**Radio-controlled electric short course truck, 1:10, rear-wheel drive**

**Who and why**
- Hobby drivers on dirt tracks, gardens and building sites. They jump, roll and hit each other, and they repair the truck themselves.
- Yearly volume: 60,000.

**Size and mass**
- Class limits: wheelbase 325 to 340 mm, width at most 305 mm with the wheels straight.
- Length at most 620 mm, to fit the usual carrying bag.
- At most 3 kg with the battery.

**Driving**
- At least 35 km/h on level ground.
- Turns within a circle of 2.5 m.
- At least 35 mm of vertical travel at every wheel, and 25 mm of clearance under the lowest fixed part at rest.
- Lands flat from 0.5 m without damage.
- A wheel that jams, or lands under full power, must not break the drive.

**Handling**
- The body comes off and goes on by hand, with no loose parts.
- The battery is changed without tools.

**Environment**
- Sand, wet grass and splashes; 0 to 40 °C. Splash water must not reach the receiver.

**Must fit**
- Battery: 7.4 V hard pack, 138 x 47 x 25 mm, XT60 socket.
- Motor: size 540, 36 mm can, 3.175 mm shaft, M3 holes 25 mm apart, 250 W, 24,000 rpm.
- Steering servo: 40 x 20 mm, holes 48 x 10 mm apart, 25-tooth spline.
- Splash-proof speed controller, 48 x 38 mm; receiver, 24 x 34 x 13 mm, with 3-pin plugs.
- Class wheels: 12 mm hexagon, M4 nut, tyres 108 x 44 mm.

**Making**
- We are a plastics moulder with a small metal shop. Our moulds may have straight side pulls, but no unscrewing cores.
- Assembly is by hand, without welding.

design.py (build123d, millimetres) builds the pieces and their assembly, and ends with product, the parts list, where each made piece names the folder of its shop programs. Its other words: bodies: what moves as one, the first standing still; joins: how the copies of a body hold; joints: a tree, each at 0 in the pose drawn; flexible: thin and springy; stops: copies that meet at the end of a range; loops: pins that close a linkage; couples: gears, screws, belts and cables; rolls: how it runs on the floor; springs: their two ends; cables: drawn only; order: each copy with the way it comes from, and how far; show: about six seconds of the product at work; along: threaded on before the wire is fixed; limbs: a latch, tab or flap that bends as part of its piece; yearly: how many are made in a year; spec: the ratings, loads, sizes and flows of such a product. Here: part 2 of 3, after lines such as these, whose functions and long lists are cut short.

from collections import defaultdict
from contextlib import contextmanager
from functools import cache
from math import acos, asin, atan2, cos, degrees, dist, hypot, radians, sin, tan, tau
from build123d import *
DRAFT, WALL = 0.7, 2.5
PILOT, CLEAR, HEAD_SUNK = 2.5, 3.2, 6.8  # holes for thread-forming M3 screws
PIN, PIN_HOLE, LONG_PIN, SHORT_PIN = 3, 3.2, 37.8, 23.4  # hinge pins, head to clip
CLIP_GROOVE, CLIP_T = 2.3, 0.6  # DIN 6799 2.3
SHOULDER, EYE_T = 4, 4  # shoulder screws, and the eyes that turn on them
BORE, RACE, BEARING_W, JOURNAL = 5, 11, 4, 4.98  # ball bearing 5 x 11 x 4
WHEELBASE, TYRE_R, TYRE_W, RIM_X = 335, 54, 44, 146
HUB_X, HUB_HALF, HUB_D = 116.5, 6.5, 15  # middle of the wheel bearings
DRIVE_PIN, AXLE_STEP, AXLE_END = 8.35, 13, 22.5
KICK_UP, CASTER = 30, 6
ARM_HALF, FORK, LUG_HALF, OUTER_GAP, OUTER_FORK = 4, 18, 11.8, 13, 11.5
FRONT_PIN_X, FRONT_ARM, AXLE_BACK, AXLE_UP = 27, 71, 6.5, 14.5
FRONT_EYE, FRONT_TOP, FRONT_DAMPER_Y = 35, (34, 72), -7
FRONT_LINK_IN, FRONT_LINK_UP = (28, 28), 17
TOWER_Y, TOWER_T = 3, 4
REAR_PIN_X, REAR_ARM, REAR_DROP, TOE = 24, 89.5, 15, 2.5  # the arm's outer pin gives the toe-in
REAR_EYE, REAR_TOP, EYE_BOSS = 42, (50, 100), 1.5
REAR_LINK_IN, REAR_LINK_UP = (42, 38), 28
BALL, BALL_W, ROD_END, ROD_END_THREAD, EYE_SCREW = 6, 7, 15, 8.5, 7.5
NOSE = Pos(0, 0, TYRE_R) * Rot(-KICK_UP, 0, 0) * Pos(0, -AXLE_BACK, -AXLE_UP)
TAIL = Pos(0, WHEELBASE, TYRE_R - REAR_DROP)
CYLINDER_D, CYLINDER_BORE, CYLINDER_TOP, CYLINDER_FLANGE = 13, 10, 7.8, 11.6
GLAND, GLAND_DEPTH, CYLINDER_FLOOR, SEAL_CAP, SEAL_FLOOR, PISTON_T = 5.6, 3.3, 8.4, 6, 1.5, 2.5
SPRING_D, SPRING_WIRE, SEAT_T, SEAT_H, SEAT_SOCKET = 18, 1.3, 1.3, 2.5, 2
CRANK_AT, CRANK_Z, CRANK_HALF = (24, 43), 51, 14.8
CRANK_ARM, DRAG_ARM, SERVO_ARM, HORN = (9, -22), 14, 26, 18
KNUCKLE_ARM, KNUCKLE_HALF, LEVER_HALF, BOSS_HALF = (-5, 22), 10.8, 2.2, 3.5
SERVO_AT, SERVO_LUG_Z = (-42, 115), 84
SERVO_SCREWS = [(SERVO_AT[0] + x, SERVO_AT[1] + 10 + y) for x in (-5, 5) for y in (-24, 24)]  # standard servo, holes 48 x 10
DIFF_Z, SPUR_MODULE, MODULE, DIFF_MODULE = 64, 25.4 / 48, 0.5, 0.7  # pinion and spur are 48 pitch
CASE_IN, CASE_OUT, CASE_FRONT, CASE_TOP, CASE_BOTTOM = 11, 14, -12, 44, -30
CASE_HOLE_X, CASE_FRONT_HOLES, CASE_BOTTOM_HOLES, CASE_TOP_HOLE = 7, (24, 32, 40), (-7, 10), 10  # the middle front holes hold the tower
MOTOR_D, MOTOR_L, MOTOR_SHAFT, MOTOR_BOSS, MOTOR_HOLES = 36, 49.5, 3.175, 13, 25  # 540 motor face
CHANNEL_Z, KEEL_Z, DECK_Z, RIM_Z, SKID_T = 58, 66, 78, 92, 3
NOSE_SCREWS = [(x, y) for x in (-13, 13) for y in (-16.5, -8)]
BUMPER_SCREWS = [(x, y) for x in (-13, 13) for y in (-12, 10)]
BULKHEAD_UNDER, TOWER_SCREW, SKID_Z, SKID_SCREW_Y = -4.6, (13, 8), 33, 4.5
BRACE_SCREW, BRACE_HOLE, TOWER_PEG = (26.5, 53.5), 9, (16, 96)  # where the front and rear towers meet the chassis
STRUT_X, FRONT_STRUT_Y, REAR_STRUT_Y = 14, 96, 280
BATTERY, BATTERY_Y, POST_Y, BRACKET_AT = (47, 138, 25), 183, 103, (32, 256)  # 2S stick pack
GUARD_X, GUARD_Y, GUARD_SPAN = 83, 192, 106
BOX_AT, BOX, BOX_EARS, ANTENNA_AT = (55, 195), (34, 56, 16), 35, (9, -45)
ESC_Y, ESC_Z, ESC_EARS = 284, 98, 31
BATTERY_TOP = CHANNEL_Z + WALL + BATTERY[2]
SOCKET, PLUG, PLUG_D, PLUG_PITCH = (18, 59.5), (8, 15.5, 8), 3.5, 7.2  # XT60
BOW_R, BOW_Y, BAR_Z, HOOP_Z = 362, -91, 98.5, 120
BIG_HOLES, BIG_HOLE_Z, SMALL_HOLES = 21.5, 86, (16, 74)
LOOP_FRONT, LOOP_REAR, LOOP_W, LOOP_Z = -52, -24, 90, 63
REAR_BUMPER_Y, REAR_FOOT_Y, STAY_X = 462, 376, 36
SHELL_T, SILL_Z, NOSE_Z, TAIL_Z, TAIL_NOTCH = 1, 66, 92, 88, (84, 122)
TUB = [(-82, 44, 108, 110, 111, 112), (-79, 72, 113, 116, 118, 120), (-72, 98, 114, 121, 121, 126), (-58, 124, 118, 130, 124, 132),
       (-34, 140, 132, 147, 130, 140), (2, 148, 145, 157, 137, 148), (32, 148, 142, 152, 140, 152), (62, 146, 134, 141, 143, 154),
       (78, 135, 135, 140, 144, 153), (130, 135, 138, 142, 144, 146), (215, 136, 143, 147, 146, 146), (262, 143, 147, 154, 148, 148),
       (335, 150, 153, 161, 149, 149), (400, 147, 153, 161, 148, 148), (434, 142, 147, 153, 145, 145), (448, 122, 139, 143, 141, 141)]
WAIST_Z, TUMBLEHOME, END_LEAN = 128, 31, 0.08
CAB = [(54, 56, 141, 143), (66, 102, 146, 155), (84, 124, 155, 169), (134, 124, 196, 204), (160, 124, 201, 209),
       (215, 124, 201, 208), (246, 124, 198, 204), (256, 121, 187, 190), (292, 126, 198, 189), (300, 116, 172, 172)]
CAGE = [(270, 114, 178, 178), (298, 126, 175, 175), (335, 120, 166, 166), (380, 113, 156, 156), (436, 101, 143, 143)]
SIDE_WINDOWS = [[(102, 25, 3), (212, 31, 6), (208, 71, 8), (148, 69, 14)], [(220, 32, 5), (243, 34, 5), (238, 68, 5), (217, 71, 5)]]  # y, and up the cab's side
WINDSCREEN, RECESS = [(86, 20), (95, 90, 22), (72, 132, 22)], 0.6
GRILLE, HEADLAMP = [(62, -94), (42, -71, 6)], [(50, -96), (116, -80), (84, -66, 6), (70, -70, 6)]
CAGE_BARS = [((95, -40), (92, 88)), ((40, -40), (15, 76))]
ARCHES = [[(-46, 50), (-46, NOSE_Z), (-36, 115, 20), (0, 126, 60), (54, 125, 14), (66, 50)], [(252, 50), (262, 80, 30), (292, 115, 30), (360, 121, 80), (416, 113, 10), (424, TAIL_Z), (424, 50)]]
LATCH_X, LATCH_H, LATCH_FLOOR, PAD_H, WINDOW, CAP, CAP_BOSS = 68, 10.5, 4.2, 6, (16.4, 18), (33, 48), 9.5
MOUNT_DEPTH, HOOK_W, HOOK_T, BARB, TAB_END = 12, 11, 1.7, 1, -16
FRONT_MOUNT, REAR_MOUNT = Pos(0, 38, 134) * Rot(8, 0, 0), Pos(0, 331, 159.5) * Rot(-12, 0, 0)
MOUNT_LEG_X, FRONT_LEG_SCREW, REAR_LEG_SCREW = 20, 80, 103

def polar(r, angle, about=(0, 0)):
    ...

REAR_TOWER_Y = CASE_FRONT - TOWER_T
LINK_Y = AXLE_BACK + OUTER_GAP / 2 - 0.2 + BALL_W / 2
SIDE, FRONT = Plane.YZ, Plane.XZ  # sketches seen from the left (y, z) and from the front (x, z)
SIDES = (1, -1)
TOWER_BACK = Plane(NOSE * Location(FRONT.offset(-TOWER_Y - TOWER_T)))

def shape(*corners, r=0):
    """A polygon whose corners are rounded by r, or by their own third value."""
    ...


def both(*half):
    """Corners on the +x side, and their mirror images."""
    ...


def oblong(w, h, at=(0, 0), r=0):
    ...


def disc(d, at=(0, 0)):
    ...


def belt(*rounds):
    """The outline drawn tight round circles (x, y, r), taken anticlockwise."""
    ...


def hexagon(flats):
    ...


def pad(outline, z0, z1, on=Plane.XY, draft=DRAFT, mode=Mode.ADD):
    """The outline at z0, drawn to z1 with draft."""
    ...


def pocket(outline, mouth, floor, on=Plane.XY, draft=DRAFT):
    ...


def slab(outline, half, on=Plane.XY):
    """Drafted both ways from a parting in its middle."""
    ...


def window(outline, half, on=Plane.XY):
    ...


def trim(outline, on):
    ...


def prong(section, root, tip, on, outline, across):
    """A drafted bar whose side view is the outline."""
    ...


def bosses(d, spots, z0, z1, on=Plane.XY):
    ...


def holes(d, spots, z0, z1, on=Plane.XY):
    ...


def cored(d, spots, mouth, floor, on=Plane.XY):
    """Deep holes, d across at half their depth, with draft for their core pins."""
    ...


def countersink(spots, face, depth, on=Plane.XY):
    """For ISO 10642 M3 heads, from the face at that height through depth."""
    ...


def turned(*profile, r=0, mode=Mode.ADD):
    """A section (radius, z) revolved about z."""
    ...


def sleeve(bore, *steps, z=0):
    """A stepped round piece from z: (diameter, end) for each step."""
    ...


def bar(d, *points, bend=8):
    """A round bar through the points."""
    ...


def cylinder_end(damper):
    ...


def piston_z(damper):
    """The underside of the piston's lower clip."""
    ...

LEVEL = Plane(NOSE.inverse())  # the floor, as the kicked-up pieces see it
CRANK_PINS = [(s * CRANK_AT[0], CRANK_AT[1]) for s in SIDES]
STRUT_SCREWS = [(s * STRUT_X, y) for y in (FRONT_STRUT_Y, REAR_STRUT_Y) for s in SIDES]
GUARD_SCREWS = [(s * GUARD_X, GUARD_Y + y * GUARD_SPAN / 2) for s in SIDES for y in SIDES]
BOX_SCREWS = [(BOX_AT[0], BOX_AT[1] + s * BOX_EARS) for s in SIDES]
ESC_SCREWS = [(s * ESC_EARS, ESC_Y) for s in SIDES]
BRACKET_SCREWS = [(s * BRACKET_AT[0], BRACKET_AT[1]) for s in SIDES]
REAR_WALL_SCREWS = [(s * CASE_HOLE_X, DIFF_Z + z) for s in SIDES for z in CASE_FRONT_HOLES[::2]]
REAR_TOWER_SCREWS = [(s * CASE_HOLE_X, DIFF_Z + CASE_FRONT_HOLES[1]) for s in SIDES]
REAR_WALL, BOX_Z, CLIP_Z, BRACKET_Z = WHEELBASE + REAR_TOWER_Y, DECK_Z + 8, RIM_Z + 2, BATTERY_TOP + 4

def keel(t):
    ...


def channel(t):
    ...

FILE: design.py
def make_chassis(drilled=True):
    deck = lambda t: shape(*both((20 - t, -23 + t, 3), (20 - t, 24 + t / 2, 6), (33 - t, 39 + t / 2, 10), (62 - t, 78 + t / 2, 20), (88 - t, 128, 20), (88 - t, 262, 20),
                                 (60 - t, 298 - t, 10), (24 - t, 304 - t, 3), (24 - t, REAR_WALL - t, 1)))
    floor, top = KEEL_Z + WALL, DECK_Z + WALL
    with BuildPart() as chassis:
        pad(deck(0), DECK_Z, RIM_Z)
        for at in mirrored(BRACE_SCREW):  # buttresses behind the front tower
            pad(oblong(6.1, 24, (at[0], 25)), DECK_Z, RIM_Z)
            pocket(oblong(7, 30, at), 0, 10, TOWER_BACK, 0)
        pad(keel(0), DECK_Z, KEEL_Z)
        pad(channel(0), KEEL_Z, CHANNEL_Z)
        pocket(deck(WALL), RIM_Z, top)
        for s in SIDES:
            pocket(oblong(9, 10, (s * 22.7, 35), 1), RIM_Z, top)
        pocket(keel(WALL + 0.3), top, floor)
        for y in (6, 20, 62, 80):  # cross ribs
            pad(oblong(38 if y < 40 else 55, 1.8, (0, y)), floor, top)
        for s in SIDES:
            pad(oblong(55, WALL, (0, BATTERY_Y + s * (BATTERY[1] / 2 + 2))), floor, BATTERY_TOP)
            pad(shape((REAR_WALL - 14, RIM_Z - 1), (REAR_WALL - 1, RIM_Z - 1), (REAR_WALL - 1, 108)), s * 21.6, s * 23.5, SIDE, 0)
            pad(oblong(2, 30, (s * 20, ESC_Y - 8)), floor, ESC_Z)
        pad(oblong(47.4, 3, (0, REAR_WALL - 1.5)), DECK_Z, 109)
        pocket(channel(WALL), floor, CHANNEL_Z + WALL)
        pocket(oblong(20.6, 40.6, (SERVO_AT[0], SERVO_AT[1] + 10)), DECK_Z, top, draft=0)
        bosses(7.5, CRANK_PINS + STRUT_SCREWS, floor, KEEL_Z + 8)
        bosses(7.5, [(0, POST_Y)], floor, BATTERY_TOP)
        bosses(5, [(0, POST_Y)], BATTERY_TOP, CLIP_Z + 3)
        bosses(7, SERVO_SCREWS, DECK_Z, DECK_Z - 4)
        for spots, height in ((SERVO_SCREWS, SERVO_LUG_Z), (GUARD_SCREWS, RIM_Z), (BOX_SCREWS, BOX_Z), (ESC_SCREWS, ESC_Z), (BRACKET_SCREWS, BRACKET_Z)):
            bosses(7, spots, top, height)
            cored(PILOT, spots, height, min(DECK_Z + 1, height - 8.4))
        cored(4, [(0, POST_Y)], KEEL_Z, BATTERY_TOP - 2.5)
        holes(1.4, [(POST_Y, CLIP_Z)], -3, 3, SIDE)
        holes(PIN + 0.05, CRANK_PINS, KEEL_Z, KEEL_Z + 6.2)
        holes(PILOT, STRUT_SCREWS, KEEL_Z, KEEL_Z + 8)
        holes(CLEAR, NOSE_SCREWS, KEEL_Z, floor)
        holes(CLEAR, REAR_WALL_SCREWS, -REAR_WALL, 4 - REAR_WALL, FRONT)
        holes(4.1, mirrored(TOWER_PEG), -REAR_WALL, 4 - REAR_WALL, FRONT)
        if drilled:
            holes(PILOT, mirrored(BRACE_SCREW), 0, -BRACE_HOLE, TOWER_BACK)
    return chassis.part


def make_side_guard():
    """x is outward from its screws, z = 0 on the chassis' rim."""
    hoop = lambda t: shape((7 - t, -GUARD_SPAN / 2 - 4 + t), (40 - t, -GUARD_SPAN / 2 + 4 + t, 12 - t), (40 - t, GUARD_SPAN / 2 - 4 - t, 12 - t), (7 - t, GUARD_SPAN / 2 + 4 - t))
    with BuildPart() as guard:
        pad(hoop(0), 3, -9)
        pocket(hoop(WALL), -9, 0.5, draft=0.55)
        pocket(oblong(24, GUARD_SPAN - 8, (16, 0), 3), 0, 3, draft=0)
        for s in SIDES:
            pad(belt((0, s * GUARD_SPAN / 2, 3.8), (10, s * (GUARD_SPAN / 2 - 0.8), 3.4)), 3, 0)
        holes(CLEAR, [(0, s * GUARD_SPAN / 2) for s in SIDES], 0, 3)
    return guard.part


def make_hold_down():
    with BuildPart() as strap:
        pad(shape(*both((6, POST_Y - 7, 4), (6, 122, 8), (20, 142, 8), (20, 222, 8), (12, 238, 8), (12, BRACKET_AT[1] + 3, 2))), 0, 8.5)
        pocket(shape(*both((9, POST_Y - 9), (9, 116), (3.8, 116), (3.8, 122.7, 8), (17.8, 142.7, 6), (17.8, 221.5, 6), (9.8, 237.5, 8), (9.8, 246), (15, 246), (15, BRACKET_AT[1] + 5))), 8.5, 3.5)
        pocket(shape(*both((0, 126, 3), (13.5, 145, 4), (13.5, 220, 4), (0, 243, 4))), 3.5, 0)
        bosses(9.5, [(0, POST_Y)], 3.5, CLIP_Z - BATTERY_TOP - 0.7)
        cored(5.4, [(0, POST_Y)], CLIP_Z - BATTERY_TOP - 0.7, 0)
    return strap.part


def make_battery_bracket():
    with BuildPart() as bracket:
        pad(belt(*[(*at, 4) for at in BRACKET_SCREWS]), 0, 3)
        for s in SIDES:
            pad(oblong(2, 6, (s * 13.3, BRACKET_AT[1])), 0, -3.6)
        holes(CLEAR, BRACKET_SCREWS, 0, 3)
    return bracket.part


CORD, GLAND_W, SPIGOT_H = 1.5, 1.2, 2.2  # the lid slides over the seal and squeezes it sideways by a fifth, so the screws bear none of it
LID_Z, LID_TOP, EAR_T = BOX[2] - 1.5, 17, 3
RECEIVER, RECEIVER_AT, RADIO_PLUG, PLUG_SUNK = (24, 34, 13), (0, 4, 2), (2.6, 8, 14), 5  # standard 3-pin servo plugs
OPENING, OPENING_Y, FOAM_WEB, FOAM_T, CLAMP_GAP = (6, 12), -6, 4, 3, 4  # the plugs pass the opening; the clamp squeezes each foam by a third
RADIO_PLUGS = [(s * 1.8, OPENING_Y) for s in SIDES]
BOX_HOLES, CLAMP_HOLES = [(0, s * BOX_EARS) for s in SIDES], [(0, OPENING_Y + s * 14) for s in SIDES]
CORE_D = 1.2


def box_outline(t):
    """So far outside the box's wall."""
    return oblong(BOX[0] + 2 * t, BOX[1] + 2 * t, r=5 + t)


def box_ears(thickness):
    pad(belt(*[(*at, 3.8) for at in BOX_HOLES]), 0, thickness)


def make_receiver_box():
    """z = 0 is its floor's underside."""
    with BuildPart() as box:
        pad(box_outline(0), 0, BOX[2])
        box_ears(WALL)
        bosses(7, BOX_HOLES, WALL, LID_Z)
        pad(oblong(1.8, 2 * BOX_EARS), WALL, LID_Z - 0.5, draft=0.55)
        pad(belt((*ANTENNA_AT, 5), (ANTENNA_AT[0], -BOX[1] / 2, 5)), 0, WALL)
        bosses(6.6, [ANTENNA_AT], WALL, 14)
        pad(box_outline(-0.1 - GLAND_W), BOX[2], BOX[2] + SPIGOT_H, draft=0)
        pocket(box_outline(-2.8), BOX[2] + SPIGOT_H, RECEIVER_AT[2])
        cored(CLEAR + 0.4, BOX_HOLES, LID_Z, 0)  # 3.4 at the narrow end: the screws pass freely, and bite in the chassis
        holes(ANTENNA_D + 0.1, [ANTENNA_AT], MAST_Z, 14)
        holes(1.8, [ANTENNA_AT], 0, MAST_Z)
        cored(3.4, [ANTENNA_AT], 0, MAST_Z - 1.5)
    return box.part


def make_box_seal():  # an O-ring moulded to the box's outline
    path = box_outline(-0.1 - GLAND_W / 2).outer_wire()
    with BuildPart() as seal:
        add(Solid.sweep(Face(Wire.make_circle(CORD / 2, Plane(path @ 0, z_dir=path % 0))), path))
    return seal.part


LID_LEDGE = BOX[2] + SPIGOT_H + 0.1 - LID_Z


def make_box_lid():
    with BuildPart() as lid:
        pad(box_outline(2), 0, LID_LEDGE + 2)
        box_ears(EAR_T)
        pad(box_outline(0.4), LID_LEDGE + 2, LID_TOP, draft=7)
        bosses(6.5, CLAMP_HOLES, LID_TOP, LID_TOP + CLAMP_GAP)
        pocket(box_outline(-0.07), 0, LID_LEDGE)
        pocket(box_outline(0.4), 0, 0.8, draft=32)
        pocket(box_outline(-1.5), LID_LEDGE, LID_TOP - 2, draft=7)
        bosses(6, CLAMP_HOLES, LID_TOP - 2, LID_TOP - 4)
        holes(CLEAR, BOX_HOLES, 0, EAR_T)
        holes(PILOT, CLAMP_HOLES, LID_TOP + CLAMP_GAP, LID_TOP - 2.5)
        pocket(oblong(*OPENING, (0, OPENING_Y), 1), LID_TOP, LID_TOP - 2)
    return lid.part


def make_clamp_foam():  # closed-cell, self-adhesive and greased; the leads lie between two of them
    with BuildPart() as foam:
        pad(oblong(*[size + 2 * FOAM_WEB for size in OPENING], (0, OPENING_Y), 2), 0, FOAM_T, draft=0)
        pocket(oblong(*OPENING, (0, OPENING_Y), 1), 0, FOAM_T, draft=0)
    return foam.part


def make_wire_clamp():
    with BuildPart() as clamp:
        pad(oblong(15, 36, (0, OPENING_Y), 5), 0, WALL)
        holes(CLEAR, CLAMP_HOLES, 0, WALL)
    return clamp.part


ANTENNA_D, ANTENNA_WALL, ANTENNA_L, MAST_Z = 3.2, 0.7, 81, 7


def make_antenna_tube():
    with BuildPart() as tube:
        sleeve(ANTENNA_D - 2 * ANTENNA_WALL, (ANTENNA_D, ANTENNA_L))
    return tube.part


def make_antenna_nut():
    with BuildPart() as nut:
        pad(disc(9.6), 0, 10)
        pad(disc(9.3), 10, 14, draft=25)
        pocket(disc(6.1), 0, 9)
        holes(ANTENNA_D - 0.4, [(0, 0)], 9, 14)
    return nut.part


def make_antenna_tip():
    with BuildPart() as tip:
        turned((0, 1.5), (2.3, 1.5, 1.5), (2.5, -8), (1.4, -8), (1.4, 0), (0, 0))
    return tip.part


# Front end, in the kicked-up axes of the hinge pins
NOSE_HOLE, SKID_HOLE, LEG_HOLE = 7.2, 14, 7  # depths


def make_bulkhead(drilled=True):
    with BuildPart() as block:
        for z0, z1 in ((BULKHEAD_UNDER, BULKHEAD_UNDER), (3.3, 9)):
            pad(oblong(32.3, 32, r=1), 0, z0)
            pad(oblong(6.1, 10, (0, 18.3)), 0, z1)
        pocket(oblong(19.7, 26, r=1), 3.3, -1.6)
        for s in SIDES:
            pad(oblong(6.2, 19.1, (s * NOSE_SCREWS[-1][0], TOWER_Y - 9.45)), 0, 26)
            pad(shape((s * 15, -3.2), (s * (FRONT_PIN_X + 3.2), -3.2, 3.1), (s * (FRONT_PIN_X + 3.2), 3.2, 3.1), (s * 15, 3.2)), -LUG_HALF, LUG_HALF, FRONT, 0)
            window(oblong(7, 17, (s * 19.8, 0), 1.5), 3.3)
            pocket(oblong(2, 15, (s * NOSE_SCREWS[-1][0], -1), 0.8), BULKHEAD_UNDER, 2.5)
        pad(oblong(90, 90), SKID_Z, LOOP_Z, LEVEL, 0, Mode.INTERSECT)
        holes(PIN_HOLE, [(s * FRONT_PIN_X, 0) for s in SIDES], -LUG_HALF, LUG_HALF, FRONT)
        holes(PILOT, BUMPER_SCREWS, BULKHEAD_UNDER, 3.3)
        holes(PILOT, [(s * TOWER_SCREW[0], TOWER_SCREW[1]) for s in SIDES], -TOWER_Y - 1, 8.8 - TOWER_Y, FRONT)
        if drilled:
            holes(PILOT, NOSE_SCREWS, LOOP_Z, LOOP_Z - NOSE_HOLE, LEVEL)
            holes(PILOT, [(0, SKID_SCREW_Y)], SKID_Z, SKID_Z + SKID_HOLE, LEVEL)
    return block.part


def mirrored(*spots):
    return [(s * x, z) for x, z in spots for s in SIDES]


def make_front_tower():
    face, back = -TOWER_Y, -TOWER_Y - TOWER_T
    eye, link = -FRONT_DAMPER_Y - EYE_T / 2 - 0.1, BALL_W / 2 - LINK_Y
    with BuildPart() as tower:
        pad(shape(*both((21, 3.6, 2), (36, 17, 5), (39.5, 72, 5), (33, 86, 4), (15, 86, 3), (15, 77, 3), (22, 69, 6), (22, 20, 3))), face, back, FRONT)
        for s in SIDES:  # a rib behind each leg
            pad(shape(*[(s * x, z) for x, z in ((32.9, 18), (35.6, 18), (39, 71.5), (32.6, 85), (30.1, 83.8), (36.2, 71))], r=1), back, back - 5.5, FRONT)
        bosses(7.5, mirrored(FRONT_TOP), face, eye, FRONT)
        bosses(7.5, mirrored(FRONT_LINK_IN), back, link, FRONT)
        holes(PILOT, mirrored(FRONT_TOP), eye, back, FRONT)
        cored(PILOT, mirrored(FRONT_LINK_IN), link, face, FRONT)
        holes(CLEAR, mirrored(TOWER_SCREW, BRACE_SCREW, (MOUNT_LEG_X, FRONT_LEG_SCREW)), face, back, FRONT)
    return tower.part

def make_rear_tower():
    face, back, up = -REAR_TOWER_Y, -CASE_FRONT, TYRE_R - REAR_DROP
    with BuildPart() as tower:
        pad(shape(*both((20, 43, 3), (46.5, 31.5, 3), (46.5, 45, 4), (33, 60, 10), (33, 84, 10), (40, 96, 3), (54.5, 96, 3.5), (54.5, 104, 3.5), (40, 109, 4))), face, back, FRONT)
        for x in (-24, 0, 24):
            pocket(oblong(9, 20, (x, 84), 2), face, face - (TOWER_T if x == 0 else 1.5), FRONT)
        bosses(7.5, mirrored(REAR_LINK_IN), face, face + 5, FRONT)
        bosses(3.9, [(x, z - up) for x, z in mirrored(TOWER_PEG)], face, face + 2.8, FRONT)
        for root, end in ((face, face + EYE_BOSS), (back, back - 1)):
            bosses(7, mirrored(REAR_TOP), root, end, FRONT)
        holes(PILOT, mirrored(REAR_TOP), face + EYE_BOSS, 0, FRONT)
        holes(PILOT, mirrored(REAR_LINK_IN), back, face + 5, FRONT)
        countersink([(x, z - up) for x, z in REAR_TOWER_SCREWS], face, -TOWER_T, FRONT)
        holes(CLEAR, [(x, z - up) for x, z in REAR_WALL_SCREWS] + mirrored((MOUNT_LEG_X, REAR_LEG_SCREW)), face, back, FRONT)
    return tower.part


def mount_face(front):
    """The face of the tower, as its body mount sees it."""
    return Plane(FRONT_MOUNT.inverse() * NOSE * Location(FRONT.offset(-TOWER_Y)) if front else REAR_MOUNT.inverse() * TAIL * Location(FRONT.offset(-CASE_FRONT)))


def make_body_mount(front, drilled=True):
    """z = 0 on its pads; a channel that is deepest over its two legs, which lie against the tower."""
    tower = mount_face(front)
    way, screw, y = (1, FRONT_LEG_SCREW, -9) if front else (-1, REAR_LEG_SCREW, -1)
    plan = lambda t: shape(*both((30, y - 11 + t, 4), (44, t - 9, 6), (LATCH_X - 16 + t / 2, t - 18, 4), (LATCH_X + 16 - t, t - 18, 4 - t), (LATCH_X + 16 - t, 18 - t, 4 - t),
                                 (LATCH_X - 16 + t / 2, 18 - t, 4), (44, 9 - t, 6), (30, y + 11 - t, 4)))
    with BuildPart() as legs:
        for s in SIDES:
            pad(oblong(6.1, 21, (s * MOUNT_LEG_X, y)), 0, -27 if front else -22)
        pocket(oblong(99, 300), 0, -way * 30, tower, 0)
    with BuildPart() as mount:
        pad(plan(0), 0, -MOUNT_DEPTH)
        pocket(plan(WALL + 0.2), -MOUNT_DEPTH, -3)
        trim(shape(*both((28, -MOUNT_DEPTH), (LATCH_X - 10, -PAD_H), (LATCH_X + 20, -PAD_H), (LATCH_X + 20, 1))), FRONT)
        add(legs.part)
        for s in SIDES:
            pad(oblong(WINDOW[0] + 2 * WALL, WINDOW[1] + 2 * WALL, (s * LATCH_X, 0), 2), -3, -PAD_H)
            pocket(oblong(*WINDOW, (s * LATCH_X, 0)), -PAD_H, 0, draft=0.55)
            pocket(oblong(2.4, 10, (s * MOUNT_LEG_X, y - way * 3), 1), 0, -MOUNT_DEPTH)
            if front:
                pocket(oblong(2.2, 10, (s * MOUNT_LEG_X, y + 3), 1), 0, -5)
        if drilled:
            holes(PILOT, mirrored((MOUNT_LEG_X, screw)), -way, way * LEG_HOLE, tower)
    return mount.part


LATCH, LATCH_CEILING, HOOK_X, CATCH_Z = (27, 32), LATCH_H - 2.2, WINDOW[0] / 2 - 0.2, -PAD_H - 0.15
CAP_SCREWS = [(0, s * CAP_BOSS) for s in SIDES]


def make_latch():
    """z = 0 on the body mount, x is outward. A tapered peg and a hook enter the window; the hook's square barb locks under it
    until a finger, through the wheel arch, presses the tab inward."""
    tip, inner = WINDOW[0] / 2 + BARB, HOOK_X - HOOK_T
    with BuildPart() as latch:
        pad(oblong(*LATCH, r=3), 0, LATCH_H)
        pocket(oblong(LATCH[0] - 4, LATCH[1] - 4, r=1), 0, LATCH_CEILING)
        bosses(9.8, CAP_SCREWS, LATCH_CEILING, LATCH_FLOOR)
        add(prong(oblong(2.2, WINDOW[1], (1 - HOOK_X, 0)), LATCH_CEILING, -PAD_H, Plane.XY, shape(*both((7, -PAD_H), (WINDOW[1] / 2 - 0.2, 0), (WINDOW[1] / 2, LATCH_H))), SIDE))
        pad(oblong(5, 1.6, (-HOOK_X - 1.5, 0)), LATCH_CEILING, 1)
        pocket(shape((-HOOK_X - 1, -1), (-HOOK_X - 1, -PAD_H), (0.8 - HOOK_X, -PAD_H), (-HOOK_X - 0.3, -3)), -10, 10, FRONT, 0)
        add(prong(oblong(6, HOOK_W, (HOOK_X, 0)), LATCH_CEILING, TAB_END, Plane.XY,
                  shape((inner - 0.2, LATCH_CEILING), (inner + 0.1, TAB_END), (HOOK_X - 0.1, TAB_END), (HOOK_X, CATCH_Z - 4), (tip, CATCH_Z - 0.7), (tip, CATCH_Z), (HOOK_X, CATCH_Z),
                        (HOOK_X - 0.2, LATCH_CEILING)), FRONT))
        pocket(oblong(3, HOOK_W, (HOOK_X + 1.3, 0)), LATCH_H, LATCH_CEILING, draft=0)  # lets the mould reach the barb
        for at in CAP_SCREWS:
            pocket(disc(6.6, at), LATCH_H, 6)
        holes(CLEAR, CAP_SCREWS, LATCH_FLOOR, 6)
    return latch.part


def make_latch_cap():
    top = LATCH_H + SHELL_T
    with BuildPart() as cap:
        pad(oblong(*CAP, r=3), top, top + 3.5, draft=35)
        pocket(oblong(CAP[0] - 11, 24, (0, 6), 2.5), top + 3.5, top + 2.2, draft=35)
        pocket(shape((-CAP[1] / 2, top + 1), (-11, top + 3.5), (-11, top + 5), (-CAP[1] / 2, top + 5)), -CAP[0], CAP[0], SIDE, 0)
        bosses(6.2, CAP_SCREWS, top, 6.1)
        holes(PILOT, CAP_SCREWS, 6, top + 1.2)
    return cap.part


def skid_path(front):
    """The top of a skid plate and its struts, seen from the side."""
    z = SKID_Z if front else DIFF_Z + CASE_BOTTOM
    return [(0.5, z), (56, z), (FRONT_STRUT_Y - 6, KEEL_Z), (FRONT_STRUT_Y + 5, KEEL_Z)] if front else [(REAR_STRUT_Y - 5, KEEL_Z), (REAR_STRUT_Y + 6, KEEL_Z), (312, z), (REAR_FOOT_Y, z)]


def skid(front, plan):
    top = skid_path(front)
    lean = -1.5 if not front else 1.5
    pad(shape(*top, *[(y + lean * (0 < k < 3), z - SKID_T) for k, (y, z) in enumerate(top)][::-1]), -30, 30, SIDE, 0)
    trim(plan, Plane.XY)
    countersink(STRUT_SCREWS[:2] if front else STRUT_SCREWS[2:], KEEL_Z - SKID_T, SKID_T)


def make_front_skid():
    with BuildPart() as plate:
        skid(True, shape(*both((14, 0.5), (29, 36, 6), (29, 50, 4), (STRUT_X + 5, 62), (STRUT_X + 5, FRONT_STRUT_Y + 5, 4), (STRUT_X - 5, FRONT_STRUT_Y + 5, 4), (STRUT_X - 5, 54, 3))))
        bosses(8, CRANK_PINS, SKID_Z, CRANK_Z - CRANK_HALF - 0.2)
        holes(PIN + 0.05, CRANK_PINS, SKID_Z - 1, CRANK_Z)
        countersink([(0, SKID_SCREW_Y)], SKID_Z - SKID_T, SKID_T)
    return plate.part


REAR_SKID_SCREWS = [(s * CASE_HOLE_X, WHEELBASE + y) for s in SIDES for y in CASE_BOTTOM_HOLES]
FOOT_SCREWS = mirrored((13, DIFF_Z + CASE_BOTTOM + 4))


def make_rear_skid():
    z = DIFF_Z + CASE_BOTTOM
    with BuildPart() as plate:
        skid(False, shape(*both((STRUT_X + 5, REAR_FOOT_Y), (STRUT_X + 5, REAR_STRUT_Y - 5, 4), (STRUT_X - 5, REAR_STRUT_Y - 5, 4), (STRUT_X - 5, 314, 3))))
        for x, _ in FOOT_SCREWS:
            pad(oblong(6.2, 10, (x, REAR_FOOT_Y - 5)), z, z + 7.5)
            pocket(oblong(3, 6, (x, REAR_FOOT_Y - 5), 1), z - SKID_T, z - 1)
        holes(PILOT, FOOT_SCREWS, -REAR_FOOT_Y, 11 - REAR_FOOT_Y, FRONT)
        countersink(REAR_SKID_SCREWS, z - SKID_T, SKID_T)
    return plate.part


def make_bellcrank(servo, drilled=True):
    ends = [(-CRANK_ARM[0] if servo else CRANK_ARM[0], CRANK_ARM[1]), (0, DRAG_ARM), (-SERVO_ARM, 0)][:2 + servo]
    with BuildPart() as crank:
        slab(disc(8), CRANK_HALF)
        for at in ends:
            slab(belt((0, 0, 3.5), (*at, 2.8)), 2)
            slab(disc(7, at), BOSS_HALF)
        window(disc(PIN - 0.2), CRANK_HALF)
        if drilled:
            holes(PIN + 0.1, [(0, 0)], -CRANK_HALF, CRANK_HALF)
        holes(PILOT, ends, -BOSS_HALF, BOSS_HALF)
    return crank.part


def make_drag_link():
    with BuildPart() as link:
        slab(belt((-CRANK_AT[0], 0, 4), (CRANK_AT[0], 0, 4)), EYE_T / 2)
        holes(SHOULDER + 0.2, mirrored((CRANK_AT[0], 0)), -EYE_T, EYE_T)
    return link.part


# Bumpers, in the truck's own axes
BOW_AXIS = Axis((0, BOW_Y + BOW_R, 0), (0, 0, 1))
NOSE_PLANE = Plane(NOSE)


def bowed(section, angle):
    """A section (y, z) in the truck's middle, swung to both sides along the bumper's bow."""
    return Solid.revolve((SIDE * section).rotate(BOW_AXIS, -angle), 2 * angle, BOW_AXIS)


def on_bow(x, z):
    return x, BOW_Y + BOW_R - (BOW_R ** 2 - x ** 2) ** 0.5, z


def plate_line(depth):
    """The bumper plate, so deep behind its front face."""
    kicked = lambda y: tuple(NOSE_PLANE.from_local_coords((0, y, BULKHEAD_UNDER - SKID_T + depth)))[1:]
    return [kicked(14), (*kicked(-75 + depth * 0.45), 22 - depth), (BOW_Y - 1.5 + depth, BAR_Z - 1.8)]


def make_front_bumper(drilled=True):
    under = BULKHEAD_UNDER - SKID_T
    with BuildPart() as plate:
        for at in mirrored(SMALL_HOLES):
            pad(disc(11.5, at), -BOW_Y, -LOOP_FRONT, FRONT)
        add(bowed(shape(*plate_line(1), (-110, BAR_Z), (-110, 20)), 12), mode=Mode.SUBTRACT)
        add(bowed(shape(*plate_line(0), *plate_line(SKID_T)[::-1]), 12))
        trim(shape(*both((20, 15), (22, -22, 30), (41, -58, 30), (54, -84), (58, -110))), NOSE_PLANE)
        pocket(oblong(60, 45, (0, -2)), BULKHEAD_UNDER, 0, NOSE_PLANE, 0)
        for x, start, end in ((-19, -50, -19), (-6.5, -58, 11), (6.5, -58, 11), (19, -50, -19)):
            pad(belt((x, start, 2.6), (x, end, 2.6)), under + 0.6, under - 1.2, NOSE_PLANE, 40)
    with BuildPart() as bumper:
        add(bowed(Pos(BOW_Y, BAR_Z) * Rot(0, 0, 90) * disc(7), 17))
        trim(oblong(194, 400), FRONT)
        bar(5.4, *[on_bow(*p) for p in ((-63, BAR_Z + 0.3), (-39, HOOP_Z), (0, HOOP_Z), (39, HOOP_Z), (63, BAR_Z + 0.3))])
        for s in SIDES:
            bar(4.9, on_bow(s * 40.5, HOOP_Z - 1.6), on_bow(s * 72, HOOP_Z - 1.6), on_bow(s * 88, BAR_Z + 0.3))
        add(plate.part)
        groove = bowed(shape((BOW_Y + 0.3, BAR_Z - 1.1), (BOW_Y + 4, BAR_Z - 1.3), (BOW_Y + 4, BAR_Z + 1.3), (BOW_Y + 0.3, BAR_Z + 1.1)), 17)
        add(groove & Solid.make_box(188, 100, 200, Plane((-94, -100, 0))), mode=Mode.SUBTRACT)
        holes(13, [(k * BIG_HOLES, BIG_HOLE_Z) for k in range(-2, 3)], 70, 95, FRONT)
        for at in mirrored(SMALL_HOLES):
            pocket(disc(8.2, at), 90, 3 - LOOP_FRONT, FRONT)
        holes(CLEAR, mirrored(SMALL_HOLES), -LOOP_FRONT, 4 - LOOP_FRONT, FRONT)
        if drilled:
            countersink(BUMPER_SCREWS, under, SKID_T + 0.5, NOSE_PLANE)
    return bumper.part


def make_bumper_loop():
    depth, mid = LOOP_REAR - LOOP_FRONT, (LOOP_REAR + LOOP_FRONT) / 2
    oval = lambda t: belt(*[(s * (LOOP_W - depth) / 2, mid, depth / 2 - t) for s in SIDES])
    with BuildPart() as loop:
        pad(oval(0), LOOP_Z, LOOP_Z + 15)
        pocket(oval(WALL), LOOP_Z + 15, LOOP_Z)
        pad(oblong(36, 23, (0, LOOP_REAR + 10), 2), LOOP_Z, KEEL_Z)
        for x, _ in mirrored(SMALL_HOLES):
            pad(oblong(6.4, 7, (x, LOOP_FRONT + 4.5)), LOOP_Z, LOOP_Z + 15)
            pocket(oblong(2.6, 4, (x, LOOP_FRONT + 4.2), 1), LOOP_Z, SMALL_HOLES[1] - 3.2)
        holes(PILOT, mirrored(SMALL_HOLES), -LOOP_FRONT, -LOOP_FRONT - 9, FRONT)
        holes(CLEAR, NOSE_SCREWS, LOOP_Z, KEEL_Z)
    return loop.part


STAY_HALF = 2.6
STAY_Z = DIFF_Z + CASE_TOP + STAY_HALF
LEG_LINE = [(REAR_FOOT_Y + 3, -3), (REAR_FOOT_Y + 3, 11), (REAR_BUMPER_Y - 14, 43.5), (REAR_BUMPER_Y, 70.5), (REAR_BUMPER_Y, 99.5)]  # y, and up the leaning plane of a leg
LEG_LEAN, LEG_BEND = 28.5, 8


def leg_plane(side):
    return Plane((side * 27, 0, FOOT_SCREWS[0][1]), (0, 1, 0), (cos(radians(LEG_LEAN)), 0, -side * sin(radians(LEG_LEAN))))


def make_rear_bumper():
    at = lambda x, z: (x, REAR_BUMPER_Y, z)
    with BuildPart() as bumper:
        bar(5.8, at(-90, 126), at(90, 126))
        bar(5.2, at(-86, 126), at(-80, 153), at(80, 153), at(86, 126))
        bar(4.4, at(0, 126), at(0, 153))
        for s in SIDES:
            bar(4.2, at(s * 7, 126), at(s * 68, 153))
            bar(5.4, *[leg_plane(s).from_local_coords(p) for p in LEG_LINE], bend=LEG_BEND)
            pad(belt((s * STAY_X, STAY_Z, 4), (s * STAY_X, 124, 2.4)), -REAR_BUMPER_Y - 1.5, 1.5 - REAR_BUMPER_Y, FRONT, 0)
        pad(oblong(62, 10, (0, FOOT_SCREWS[0][1] - 0.5), 3), -REAR_FOOT_Y - 3, -REAR_FOOT_Y, FRONT)
        holes(CLEAR, FOOT_SCREWS, -REAR_FOOT_Y, -REAR_FOOT_Y - 3, FRONT)
        holes(CLEAR, mirrored((STAY_X, STAY_Z)), -REAR_BUMPER_Y - 2, 2 - REAR_BUMPER_Y, FRONT)
    return bumper.part


STAY_SCREWS = mirrored((CASE_HOLE_X, WHEELBASE + CASE_TOP_HOLE))


def make_bumper_stay():
    on, start, end = Plane.XY.offset(STAY_Z), STAY_SCREWS[0][1] - 5, REAR_BUMPER_Y - 1.5
    with BuildPart() as stay:
        slab(shape(*both((10.6, start, 2), (10.6, 398, 10), (STAY_X + 2.5, 440, 10), (STAY_X + 2.5, end), (STAY_X - 2.5, end), (STAY_X - 2.5, 448, 2))), STAY_HALF, on)
        window(shape(*both((6.6, start + 10, 2), (6.6, 400, 6), (STAY_X - 1, 444, 1))), STAY_HALF, on)
        for at in mirrored((STAY_X, STAY_Z)):
            pad(disc(6.4, at), -end, 7.5 - end, FRONT, 0)
        holes(CLEAR, STAY_SCREWS, -3, 3, on)
        holes(PILOT, mirrored((STAY_X, STAY_Z)), -end, 8 - end, FRONT)
    return stay.part


# Shell
def smoothed(rows, count):
    """Rows at even steps on the smooth curve that the given rows steer."""
    for _ in range(3):
        rows = [rows[0], *([u + (v - u) * t for u, v in zip(a, b)] for a, b in zip(rows, rows[1:]) for t in (0.2, 0.8)), rows[-1]]
    run = [0]
    for a, b in zip(rows, rows[1:]):
        run.append(run[-1] + dist(a, b) ** 0.7)
    spots = [(max(k for k in range(len(rows) - 1) if run[k] <= s), s) for s in (run[-1] * i / (count - 1) for i in range(count))]
    return [[u + (v - u) * (s - run[k]) / (run[k + 1] - run[k]) for u, v in zip(rows[k], rows[k + 1])] for k, s in spots]


def skin(rows, corners, grow, count):
    """A solid lofted along y through rounded sections, grown by so much; its ends lean in for draft."""
    ends = [1 - 2 * i / (count - 1) for i in range(count)]
    net = [[Vector(x, y + end * (z - 100) * END_LEAN, z) for x, z in both(*corners(*sizes))] for end, (y, *sizes) in zip(ends, smoothed(rows, count))]
    sections = []
    for end, before, row, after in zip(ends, net[:1] + net, net, net[1:] + net[-1:]):
        sides, points = [b - a for a, b in zip(row, row[1:])], []
        for p, run, *pair in zip(row, map(Vector.sub, after, before), sides[:1] + sides, sides + sides[-1:]):
            m, n = (run.cross(side).normalized() for side in pair)
            out = (m + n) / (1 + m.dot(n))
            if abs(end) == 1:  # the first and last sections stay flat
                face = Vector(0, -end, END_LEAN).normalized()
                out += run * ((1 - out.dot(face)) / run.dot(face))
            points.append(p + out * grow)
        joints = [points[0], *((a + b) / 2 for a, b in zip(points[1:-2], points[2:-1])), points[-1]]
        sections.append(Wire([Edge.make_bezier(*three) for three in zip(joints, points[1:], joints[1:])] + [Edge.make_line(points[-1], points[0])]))
    return Solid.make_loft(sections)


def tub_corners(w, shoulder, crest, deck, bulge):
    return [(w, 56), (w - 3, shoulder - 16), (w - 5, shoulder), (0.8 * w, crest), (0.62 * w, deck), (0.32 * w, deck), (0.29 * w, bulge - 0.5), (0.24 * w, bulge)]


def cab_corners(waist, edge, crown):
    side = lambda share: (waist - share * (edge - WAIST_Z) * tan(radians(TUMBLEHOME)), WAIST_Z + share * (edge - WAIST_Z))
    return [side(0), side(0.76), side(1), (0.75 * side(1)[0], (edge + 2 * crown) / 3), (0.3 * side(1)[0], crown)]


def recessed(solid, panels, top, floor, draft, grow):
    """The solid's front, set back within outlines that are seen from above."""
    with BuildPart() as cutter:
        for outline in panels:
            pad(Face(outline.outer_wire().offset_2d(-0.8 * grow, Kind.INTERSECTION)) if grow else outline, top, floor + 0.8 * grow, draft=draft)
        add(Pos(0, RECESS, -RECESS) * solid, mode=Mode.SUBTRACT)
    return solid - cutter.part


def shell_body(grow):
    """The forming tool's shape, grown by so much."""
    with BuildPart() as body:
        add(recessed(skin(CAB, cab_corners, grow, 34), [shape(*both(*WINDSCREEN))], 210, WAIST_Z + 7, 14, grow))
        for s in SIDES:
            side = Plane((s * CAB[4][1], 0, WAIST_Z), (0, s, 0), (s * cos(radians(TUMBLEHOME)), 0, sin(radians(TUMBLEHOME))))
            for corners in SIDE_WINDOWS:
                pad(shape(*[(s * y, *rest) for y, *rest in corners]), grow + 0.5, grow - 1.2, side, 58, Mode.SUBTRACT)
        lamps = [shape(*[(s * x, *rest) for x, *rest in HEADLAMP[::s]]) for s in SIDES]
        add(recessed(skin(TUB, tub_corners, grow, 44), [shape(*both(*GRILLE)), *lamps], 135, NOSE_Z + 5, 4, grow))
        add(skin(CAGE, cab_corners, grow, 12))
        for s in SIDES:
            for ends in CAGE_BARS:
                pad(belt(*[(s * x, y, 10.5 + 0.8 * grow) for x, y in ends]), LATCH_H - 20 + grow * 0.3, LATCH_H + 1.5 + grow, Plane(REAR_MOUNT), 20)
            for mount, wider in ((FRONT_MOUNT, 0), (REAR_MOUNT, 4)):
                pad(oblong(CAP[0] + 10 + 2 * wider + 1.4 * grow, CAP[1] + 10 + 1.4 * grow, (s * (LATCH_X + wider), 0), 8 + 0.7 * grow), LATCH_H - 7 + grow, LATCH_H + grow, Plane(mount), 28)
    return body.part


LATCH_HOLE, LATCH_HOLES = 6.5, mirrored(*[(LATCH_X, y) for _, y in CAP_SCREWS])


def make_shell():
    with BuildPart() as shell:
        add(shell_body(SHELL_T))
        add(shell_body(0), mode=Mode.SUBTRACT)
        trim(shape((-120, NOSE_Z), *ARCHES[0][1:], *ARCHES[1][:-1], (480, TAIL_Z), (480, 250), (-120, 250)), SIDE)
        pocket(oblong(400, 700, (0, 180)), SILL_Z, 0, draft=0)
        pocket(oblong(2 * TAIL_NOTCH[0], 2 * TAIL_NOTCH[1], r=10), -425, -480, FRONT, 0)  # for the bumper's stay
        for mount in (FRONT_MOUNT, REAR_MOUNT):
            holes(LATCH_HOLE, LATCH_HOLES, LATCH_H - 1, LATCH_H + 3, Plane(mount))
    return shell.part


# Bought parts: a screw bears on z = 0 and points down
def key_socket(flats, top, depth):
    pocket(hexagon(flats), top, top - depth, draft=0)

def make_button_screw(length, shoulder=0):
    with BuildPart() as screw:
        stem = [(SHOULDER / 2 - 0.02, 0), (SHOULDER / 2 - 0.02, -shoulder), (1.5, -shoulder)] if shoulder else [(1.5, 0)]
        turned((0, 1.65), (1.3, 1.65), (2.85, 1, 1), (2.85, 0), *stem, (1.5, 0.36 - length), (1.15, -length), (0, -length))
        key_socket(2, 1.65, 1.1)
    return screw.part


def make_sunk_screw(length):
    with BuildPart() as screw:
        turned((0, 0), (3.36, 0), (1.5, -1.86), (1.5, 0.3 - length), (1.2, -length), (0, -length))
        key_socket(2, 0, 1.2)
    return screw.part


def make_round(bore, *steps, z=0):
    with BuildPart() as part:
        sleeve(bore, *steps, z=z)
    return part.part


def make_locknut():
    with BuildPart() as nut:
        pad(disc(9.5), 0, 0.8, draft=0)
        pad(hexagon(7), 0.8, 3.8, draft=0)
        pad(disc(6.6), 3.8, 5.5, draft=15)
        holes(4, [(0, 0)], 0, 5.5)
    return nut.part


def make_bearing_ring(outer):
    race = lambda r: [(r, 0.3), (r, 1.2), (r + 0.6, 1.2 + (3.5 - r) * 2), (r + 0.6, BEARING_W - 1.2 - (3.5 - r) * 2), (r, BEARING_W - 1.2), (r, BEARING_W - 0.3)]
    with BuildPart() as ring:
        if outer:
            turned(*race(3.5), (4.7, BEARING_W - 0.3), (4.7, BEARING_W), (RACE / 2, BEARING_W), (RACE / 2, 0), (4.7, 0), (4.7, 0.3))
        else:
            turned((BORE / 2, 0), (3.47, 0), *race(3.47), (3.47, BEARING_W), (BORE / 2, BEARING_W))
    return ring.part


def make_rod_end():
    """The eye's axis is z, the shank runs along x."""
    with BuildPart() as end:
        pad(disc(5.8), 3.8, ROD_END, SIDE, 0)
        trim(shape(*both((0, -1.7), (4.5, -1.7), (7.5, -3), (16, -3), (16, 3), (7.5, 3), (4.5, 1.7), (0, 1.7))), FRONT)
        slab(disc(9.5), 1.7)
        Sphere(BALL / 2 + 0.03, mode=Mode.SUBTRACT)
        for s in SIDES:
            pocket(disc(7), s * 1.75, s * 0.9, draft=48)
        holes(3, [(0, 0)], ROD_END, ROD_END - ROD_END_THREAD - 0.5, SIDE)
    return end.part


def make_ball():
    with BuildPart() as ball:
        Sphere(BALL / 2)
        Cylinder(2.1, BALL_W)
        holes(3.05, [(0, 0)], -BALL_W, BALL_W)
    return ball.part


def make_e_clip():
    with BuildPart() as clip:
        sleeve(CLIP_GROOVE, (6, CLIP_T))
        pocket(shape((0, -0.97), (1, -0.97), (3.2, -1.8), (3.2, 1.8), (1, 0.97), (0, 0.97)), 0, CLIP_T, draft=0)
    return clip.part


def make_o_ring():
    with BuildPart() as ring:
        Torus(2.25, 0.75)
    return ring.part


def make_body_clip():
    with BuildPart() as clip:
        bar(1.1, (7, 0, 0), (-15, 0, 0), (-15, 8, 0), (-7, 8, 0), (-4.5, 2, 0), (0, 3.6, 0), (4, 1.7, 0), (7.5, 4, 0), bend=2.5)
    return clip.part


def make_motor():
    """Its face is z = 0, and its can lies below."""
    with BuildPart() as motor:
        sleeve(0, (MOTOR_D - 2, 3 - MOTOR_L), (MOTOR_D, 0), (MOTOR_BOSS, 2.5), z=-MOTOR_L)
        holes(MOTOR_SHAFT + 0.05, [(0, 0)], 2.5, -10)
        holes(3, mirrored((MOTOR_HOLES / 2, 0)), 0, -6.5)
    return motor.part


def make_motor_shaft():
    with BuildPart() as shaft:
        sleeve(0, (MOTOR_SHAFT, 16), z=-9.9)
        pocket(oblong(2, 4, (2.25, 0)), 16, 3.5, draft=0)
    return shaft.part


def make_servo():
    """Inverted: z = 0 is under its lugs, on the output's axis."""
    with BuildPart() as servo:
        pad(oblong(20, 40, (0, 10), 1.5), -8, 29.5, draft=0)
        pad(oblong(19, 55, (0, 10), 1.5), 0, WALL, draft=0)
        holes(4.2, [(x - SERVO_AT[0], y - SERVO_AT[1]) for x, y in SERVO_SCREWS], 0, WALL)
        holes(6, [(0, 0)], -8, -2)
    return servo.part


def make_servo_shaft():
    with BuildPart() as shaft:
        sleeve(0, (5.9, -2.1), z=-13)
        holes(3, [(0, 0)], -13, -6)
    return shaft.part


SAVER_UNDER = -21


def make_servo_saver():
    with BuildPart() as saver:
        sleeve(CLEAR, (17, -9), z=SAVER_UNDER + 5)
        pad(belt((0, 0, 7), (-HORN, 0, 3.5)), SAVER_UNDER + 7, SAVER_UNDER, draft=0)
        holes(5.85, [(0, 0)], -9, -13)
        holes(CLEAR, [(0, 0)], -9, SAVER_UNDER)
        holes(6.4, [(0, 0)], -15, SAVER_UNDER)
        holes(PILOT, [(-HORN, 0)], -9, SAVER_UNDER)
    return saver.part


def make_speed_controller():
    with BuildPart() as case:
        pad(oblong(48, 38, r=3), 0, 20, draft=2)
        pad(belt((-ESC_EARS, 0, 3.6), (ESC_EARS, 0, 3.6)), 0, WALL, draft=0)
        for x in range(-20, 8, 3):
            pad(oblong(1.2, 30, (x, 0)), 20, 31, draft=0)
        pad(oblong(9, 20, (12.5, 0), 2), 20, 29, draft=0)
        holes(CLEAR, mirrored((ESC_EARS, 0)), 0, WALL)
    return case.part


def make_receiver():
    with BuildPart() as case:
        pad(oblong(*RECEIVER[:2], RECEIVER_AT[:2], 2.5), 0, RECEIVER[2], draft=0)
        for at in RADIO_PLUGS:
            pocket(oblong(RADIO_PLUG[0] - 0.04, RADIO_PLUG[1] - 0.04, at), RECEIVER[2], RECEIVER[2] - PLUG_SUNK, draft=0)
    return case.part


def make_radio_plug():
    with BuildPart() as plug:
        pad(oblong(*RADIO_PLUG[:2]), 0, RADIO_PLUG[2], draft=0)
    return plug.part


CONTACTS = [(0, s * PLUG_PITCH / 2) for s in SIDES]


def keyed_outline(t):
    """XT60: one end is bevelled, so that it goes in one way only."""
    x, y = PLUG[0] / 2 + t, PLUG[1] / 2 + t
    return shape(*both((x - 2.5, -y), (x, 2.5 - y), (x, y)))


def make_battery():
    top = BATTERY[2]
    with BuildPart() as pack:
        pad(oblong(*BATTERY[:2], r=2.5), 0, top, draft=0)
        pocket(Pos(*SOCKET) * keyed_outline(0.1), top, top - PLUG[2], draft=0)
        pad(Pos(*SOCKET) * keyed_outline(-0.9), top - PLUG[2], top - 0.5, draft=0)
        holes(PLUG_D, [(SOCKET[0], SOCKET[1] + y) for _, y in CONTACTS], top, top - PLUG[2])
        pocket(oblong(4.5, 10, (-SOCKET[0], SOCKET[1])), top, top - 6, draft=0)  # JST-XH socket for balance charging
    return pack.part


def make_battery_plug():
    with BuildPart() as plug:
        pad(keyed_outline(0), -PLUG[2], PLUG[2], draft=0)
        pocket(keyed_outline(-0.8), -PLUG[2], 0, draft=0)
        holes(PLUG_D + 0.04, CONTACTS, 0, PLUG[2])
    return plug.part


# How it goes together: each put() places a copy, gives it to a body, and is the next step of the assembly
places, bodies, joins, steps = defaultdict(list), defaultdict(list, frame=[]), [], [[]]
joints, loops, couples, springs, stops, limbs, wheels = [], [], [], [], [], [], []
UP, DOWN, FLIP = (0, 0, 1), (0, 0, -1), Rot(180, 0, 0)
AFT, FORE = Rot(-90, 0, 0), Rot(90, 0, 0)  # turn z to the rear, or to the front


def along(place, way):
    return (place * Pos(way)).position - place.position


def facing(at, z, x=None):
    return Location(Plane(at, x_dir=x, z_dir=z))


def outward(s):
    return facing((0, 0, 0), (s, 0, 0), (0, 1, 0))


def named(piece, place, body):
    places[piece].append(place)
    bodies[body].append(f"{piece}-{len(places[piece])}")
    return bodies[body][-1]


def put(piece, place, body="frame", way=UP, travel=45, **joined):
    """way: where it comes from, in its own axes."""
    name = named(piece, place, body)
    steps[-1].append({"put": [name], "from": along(place, way).normalized(), "travel": travel})
    joins.extend([name, other, how] for how, other in joined.items())
    return name


def put_unit(pieces, place, two_bodies, way=UP, travel=45):
    names = [named(piece, place, body) for piece, body in zip(pieces, two_bodies)]
    steps[-1].append({"put": names, "from": along(place, way), "travel": travel})
    return names


@contextmanager
def aside(name, *path):
    """What is put here is built apart, and then brought in along the path."""
    steps.append([])
    yield
    group = steps.pop()
    steps[-1] += [{"group": name, "steps": group}, {"put": ["@" + name], "path": path}]


def joint(name, on, place, kind="hinge", **more):
    """A joint about or along the place's z that moves the body of the same name."""
    joints.append({"name": name, "type": kind, "on": on, "moves": name, "at": place.position, "axis": along(place, UP), **more})
    return name


def loop(a, b, place, **more):
    """The pin or ball that closes a linkage, and so limits those of its joints that have no range."""
    loops.append({"between": [a, b], "at": place.position, "axis": along(place, UP), **more})


def screw(length, place, body="frame", kind="Screw"):
    return put(f"{kind} M3x{length}", place, body, travel=length + 6)


def shoulder_screw(face, body):
    return put("Shoulder screw", face * Pos(0, 0, EYE_T + 0.2), body, travel=16)


def bearing(place, housing, shaft, seat, way=UP):
    outer, inner = put_unit(("Bearing outer ring", "Bearing inner ring"), place, (housing, shaft), way, 30)
    joins.append([outer, seat, "press"])  # in nylon a push fit, which shoulders keep in place
    return inner


def hinge_pin(piece, place, length, body):
    put(piece, place, body, travel=length + 8)
    return lambda: put("E-clip", place * Pos(0, 0, -length - CLIP_T - 0.02), body, (-1, 0, 0), 12)


def rod_end(place, body, ball_body, ball=None):
    """A ball link, screwed on; its ball keeps to the axis of its own screw."""
    steps[-1].append({"put": [named("Rod end", place, body), named("Pivot ball", ball or place, ball_body)], "from": along(place, (-1, 0, 0)), "travel": 14})


def link(name, rod, a, b, body_a, body_b, path):
    """A turnbuckle between balls at the places a and b."""
    run = (b.position - a.position).normalized()
    up = along(a, UP) + along(b, UP) * along(a, UP).dot(along(b, UP))
    with aside(name, *path):
        put(rod, facing((a.position + b.position) / 2, run), name)
        for ball, x, body in ((a, run, body_a), (b, -run, body_b)):
            rod_end(facing(ball.position, up - run * up.dot(run), x), name, body, ball)
    joint(name, body_a, a, "ball")
    loop(name, body_b, b, type="ball")


def damper(corner, end, sizes, top, eye, arm_body, path):
    """top and eye: the places of its two eyes, with z along their screws."""
    axis = (top.position - eye.position).normalized()
    at = facing(top.position, axis, axis.cross(along(top, UP)))
    z = lambda height: at * Pos(0, 0, height)
    body, rod_body = joint(f"{corner} damper", "frame", top), f"{corner} damper rod"
    joint(rod_body, body, at, "slide", range=[-sizes["droop"], sizes["bump"]])
    loop(rod_body, arm_body, eye)
    flange, seat = -CYLINDER_TOP - CYLINDER_FLANGE - sizes["spacer"], ROD_END - sizes["length"]
    with aside(body, *path):
        cylinder = put(f"{end} cylinder", at, body)
        with aside(rod_body, axis * 110):
            rod = put(f"{end} damper rod", at, rod_body)
            lower = put("E-clip", z(piston_z(sizes) + 0.02), rod_body, (-1, 0, 0), 12)
            put("Piston", z(piston_z(sizes) + CLIP_T + 0.05), rod_body)
            put("E-clip", z(piston_z(sizes) + CLIP_T + PISTON_T + 0.07), rod_body, (-1, 0, 0), 12)
        for k in (2.45, 0.85):
            put("O-ring", z(cylinder_end(sizes) + k), body, DOWN)
        seal = put("Seal cap", z(cylinder_end(sizes)), body, DOWN)
        put("Diaphragm", at, body)  # over silicone oil, filled to 3 below the rim and capped with the rod pushed in
        put("Top cap", at, body)
        buffer = sizes["buffer"] and put("Bump stop", z(seat + SEAT_H), rod_body, DOWN, press=rod)
        rod_end(facing(eye.position, along(eye, UP), axis), rod_body, arm_body)
        put("Upper spring seat", z(flange), body, DOWN, 100)
        spring = put(f"{end} spring", z(seat + SEAT_T), body, DOWN, 100)
        cup = named("Lower spring seat", z(seat), rod_body)
        steps[-1].append({"put": [cup], "path": [axis * (SEAT_SOCKET + 0.1), along(at, (-25, 0, 0))]})
        if sizes["spacer"]:
            put("Preload spacer", z(flange + sizes["spacer"]), body, (-1, 0, 0), 20, snap=cylinder)
    springs.append({"copy": spring, "from": [body, z(flange - SEAT_T).position], "to": [rod_body, z(seat + SEAT_T).position]})
    stops.extend([{"joint": rod_body, "at": -sizes["droop"], "between": [lower, cylinder]}, {"joint": rod_body, "at": sizes["bump"], "between": [buffer or cup, seal]}])


def swing(miss, low=-60, high=60):
    """The angle at which miss() passes through zero."""
    for _ in range(40):
        low, high = ((low + high) / 2, high) if miss(low) * miss((low + high) / 2) > 0 else (low, (low + high) / 2)
    return low


def arm_range(sizes, pin_x, eye, top):
    """The arm's angles at the damper's two stops."""
    return [round(swing(lambda a: dist(polar(eye, a, (pin_x, 0)), top) - sizes["length"] + move, -40, 40), 1) for move in (-sizes["droop"], sizes["bump"])]


def meshed(angle, way, driver, follower):
    """How a gear stands when its driver, which it lies that way from, stands at the angle."""
    return way + 180 + 180 / follower - (angle - way) * driver / follower


def gears(follows, drive, ratio, *between):
    couples.append({"follows": follows, "drive": drive, "ratio": ratio, "between": between})


def hub(place, body):
    put("PTFE washer", place * Pos(0, 0, HUB_HALF + 0.05), body)
    put("Pin 2x10", place * Pos(-5, 0, DRIVE_PIN) * Rot(0, 90, 0), body, travel=14)
    put("Hex hub", place, body)


def universal_joint(place, body, shaft, shaft_place, shaft_body):
    """A cross between the yoke on its x, which is there, and the shaft on its y."""
    block = put("Cross", place, body, travel=20)
    pin = put("Cross pin", place * Rot(0, 90, 0), body, travel=16)
    put(shaft, shaft_place, shaft_body)
    joins.append([put("Grooved pin 2x12", place * AFT, body, travel=16, press=block), pin, "press"])


NAME = {1: "left", -1: "right"}
HAND = {1: Location(), -1: Rot(0, 180, 0)}

# The steering as it stands: both bellcranks are turned alike, and the links place the rest
crank = lambda s, a: Pos(s * CRANK_AT[0], CRANK_AT[1], CRANK_Z) * Rot(0, 0, a)
knuckle = lambda s, a: Pos(s * HUB_X, 0, TYRE_R) * Rot(-CASTER, 0, 0) * Rot(0, 0, -a)
horn = lambda a: Pos(*SERVO_AT, SERVO_LUG_Z) * Rot(0, 0, a)
BALL_OFF = BOSS_HALF + BALL_W / 2
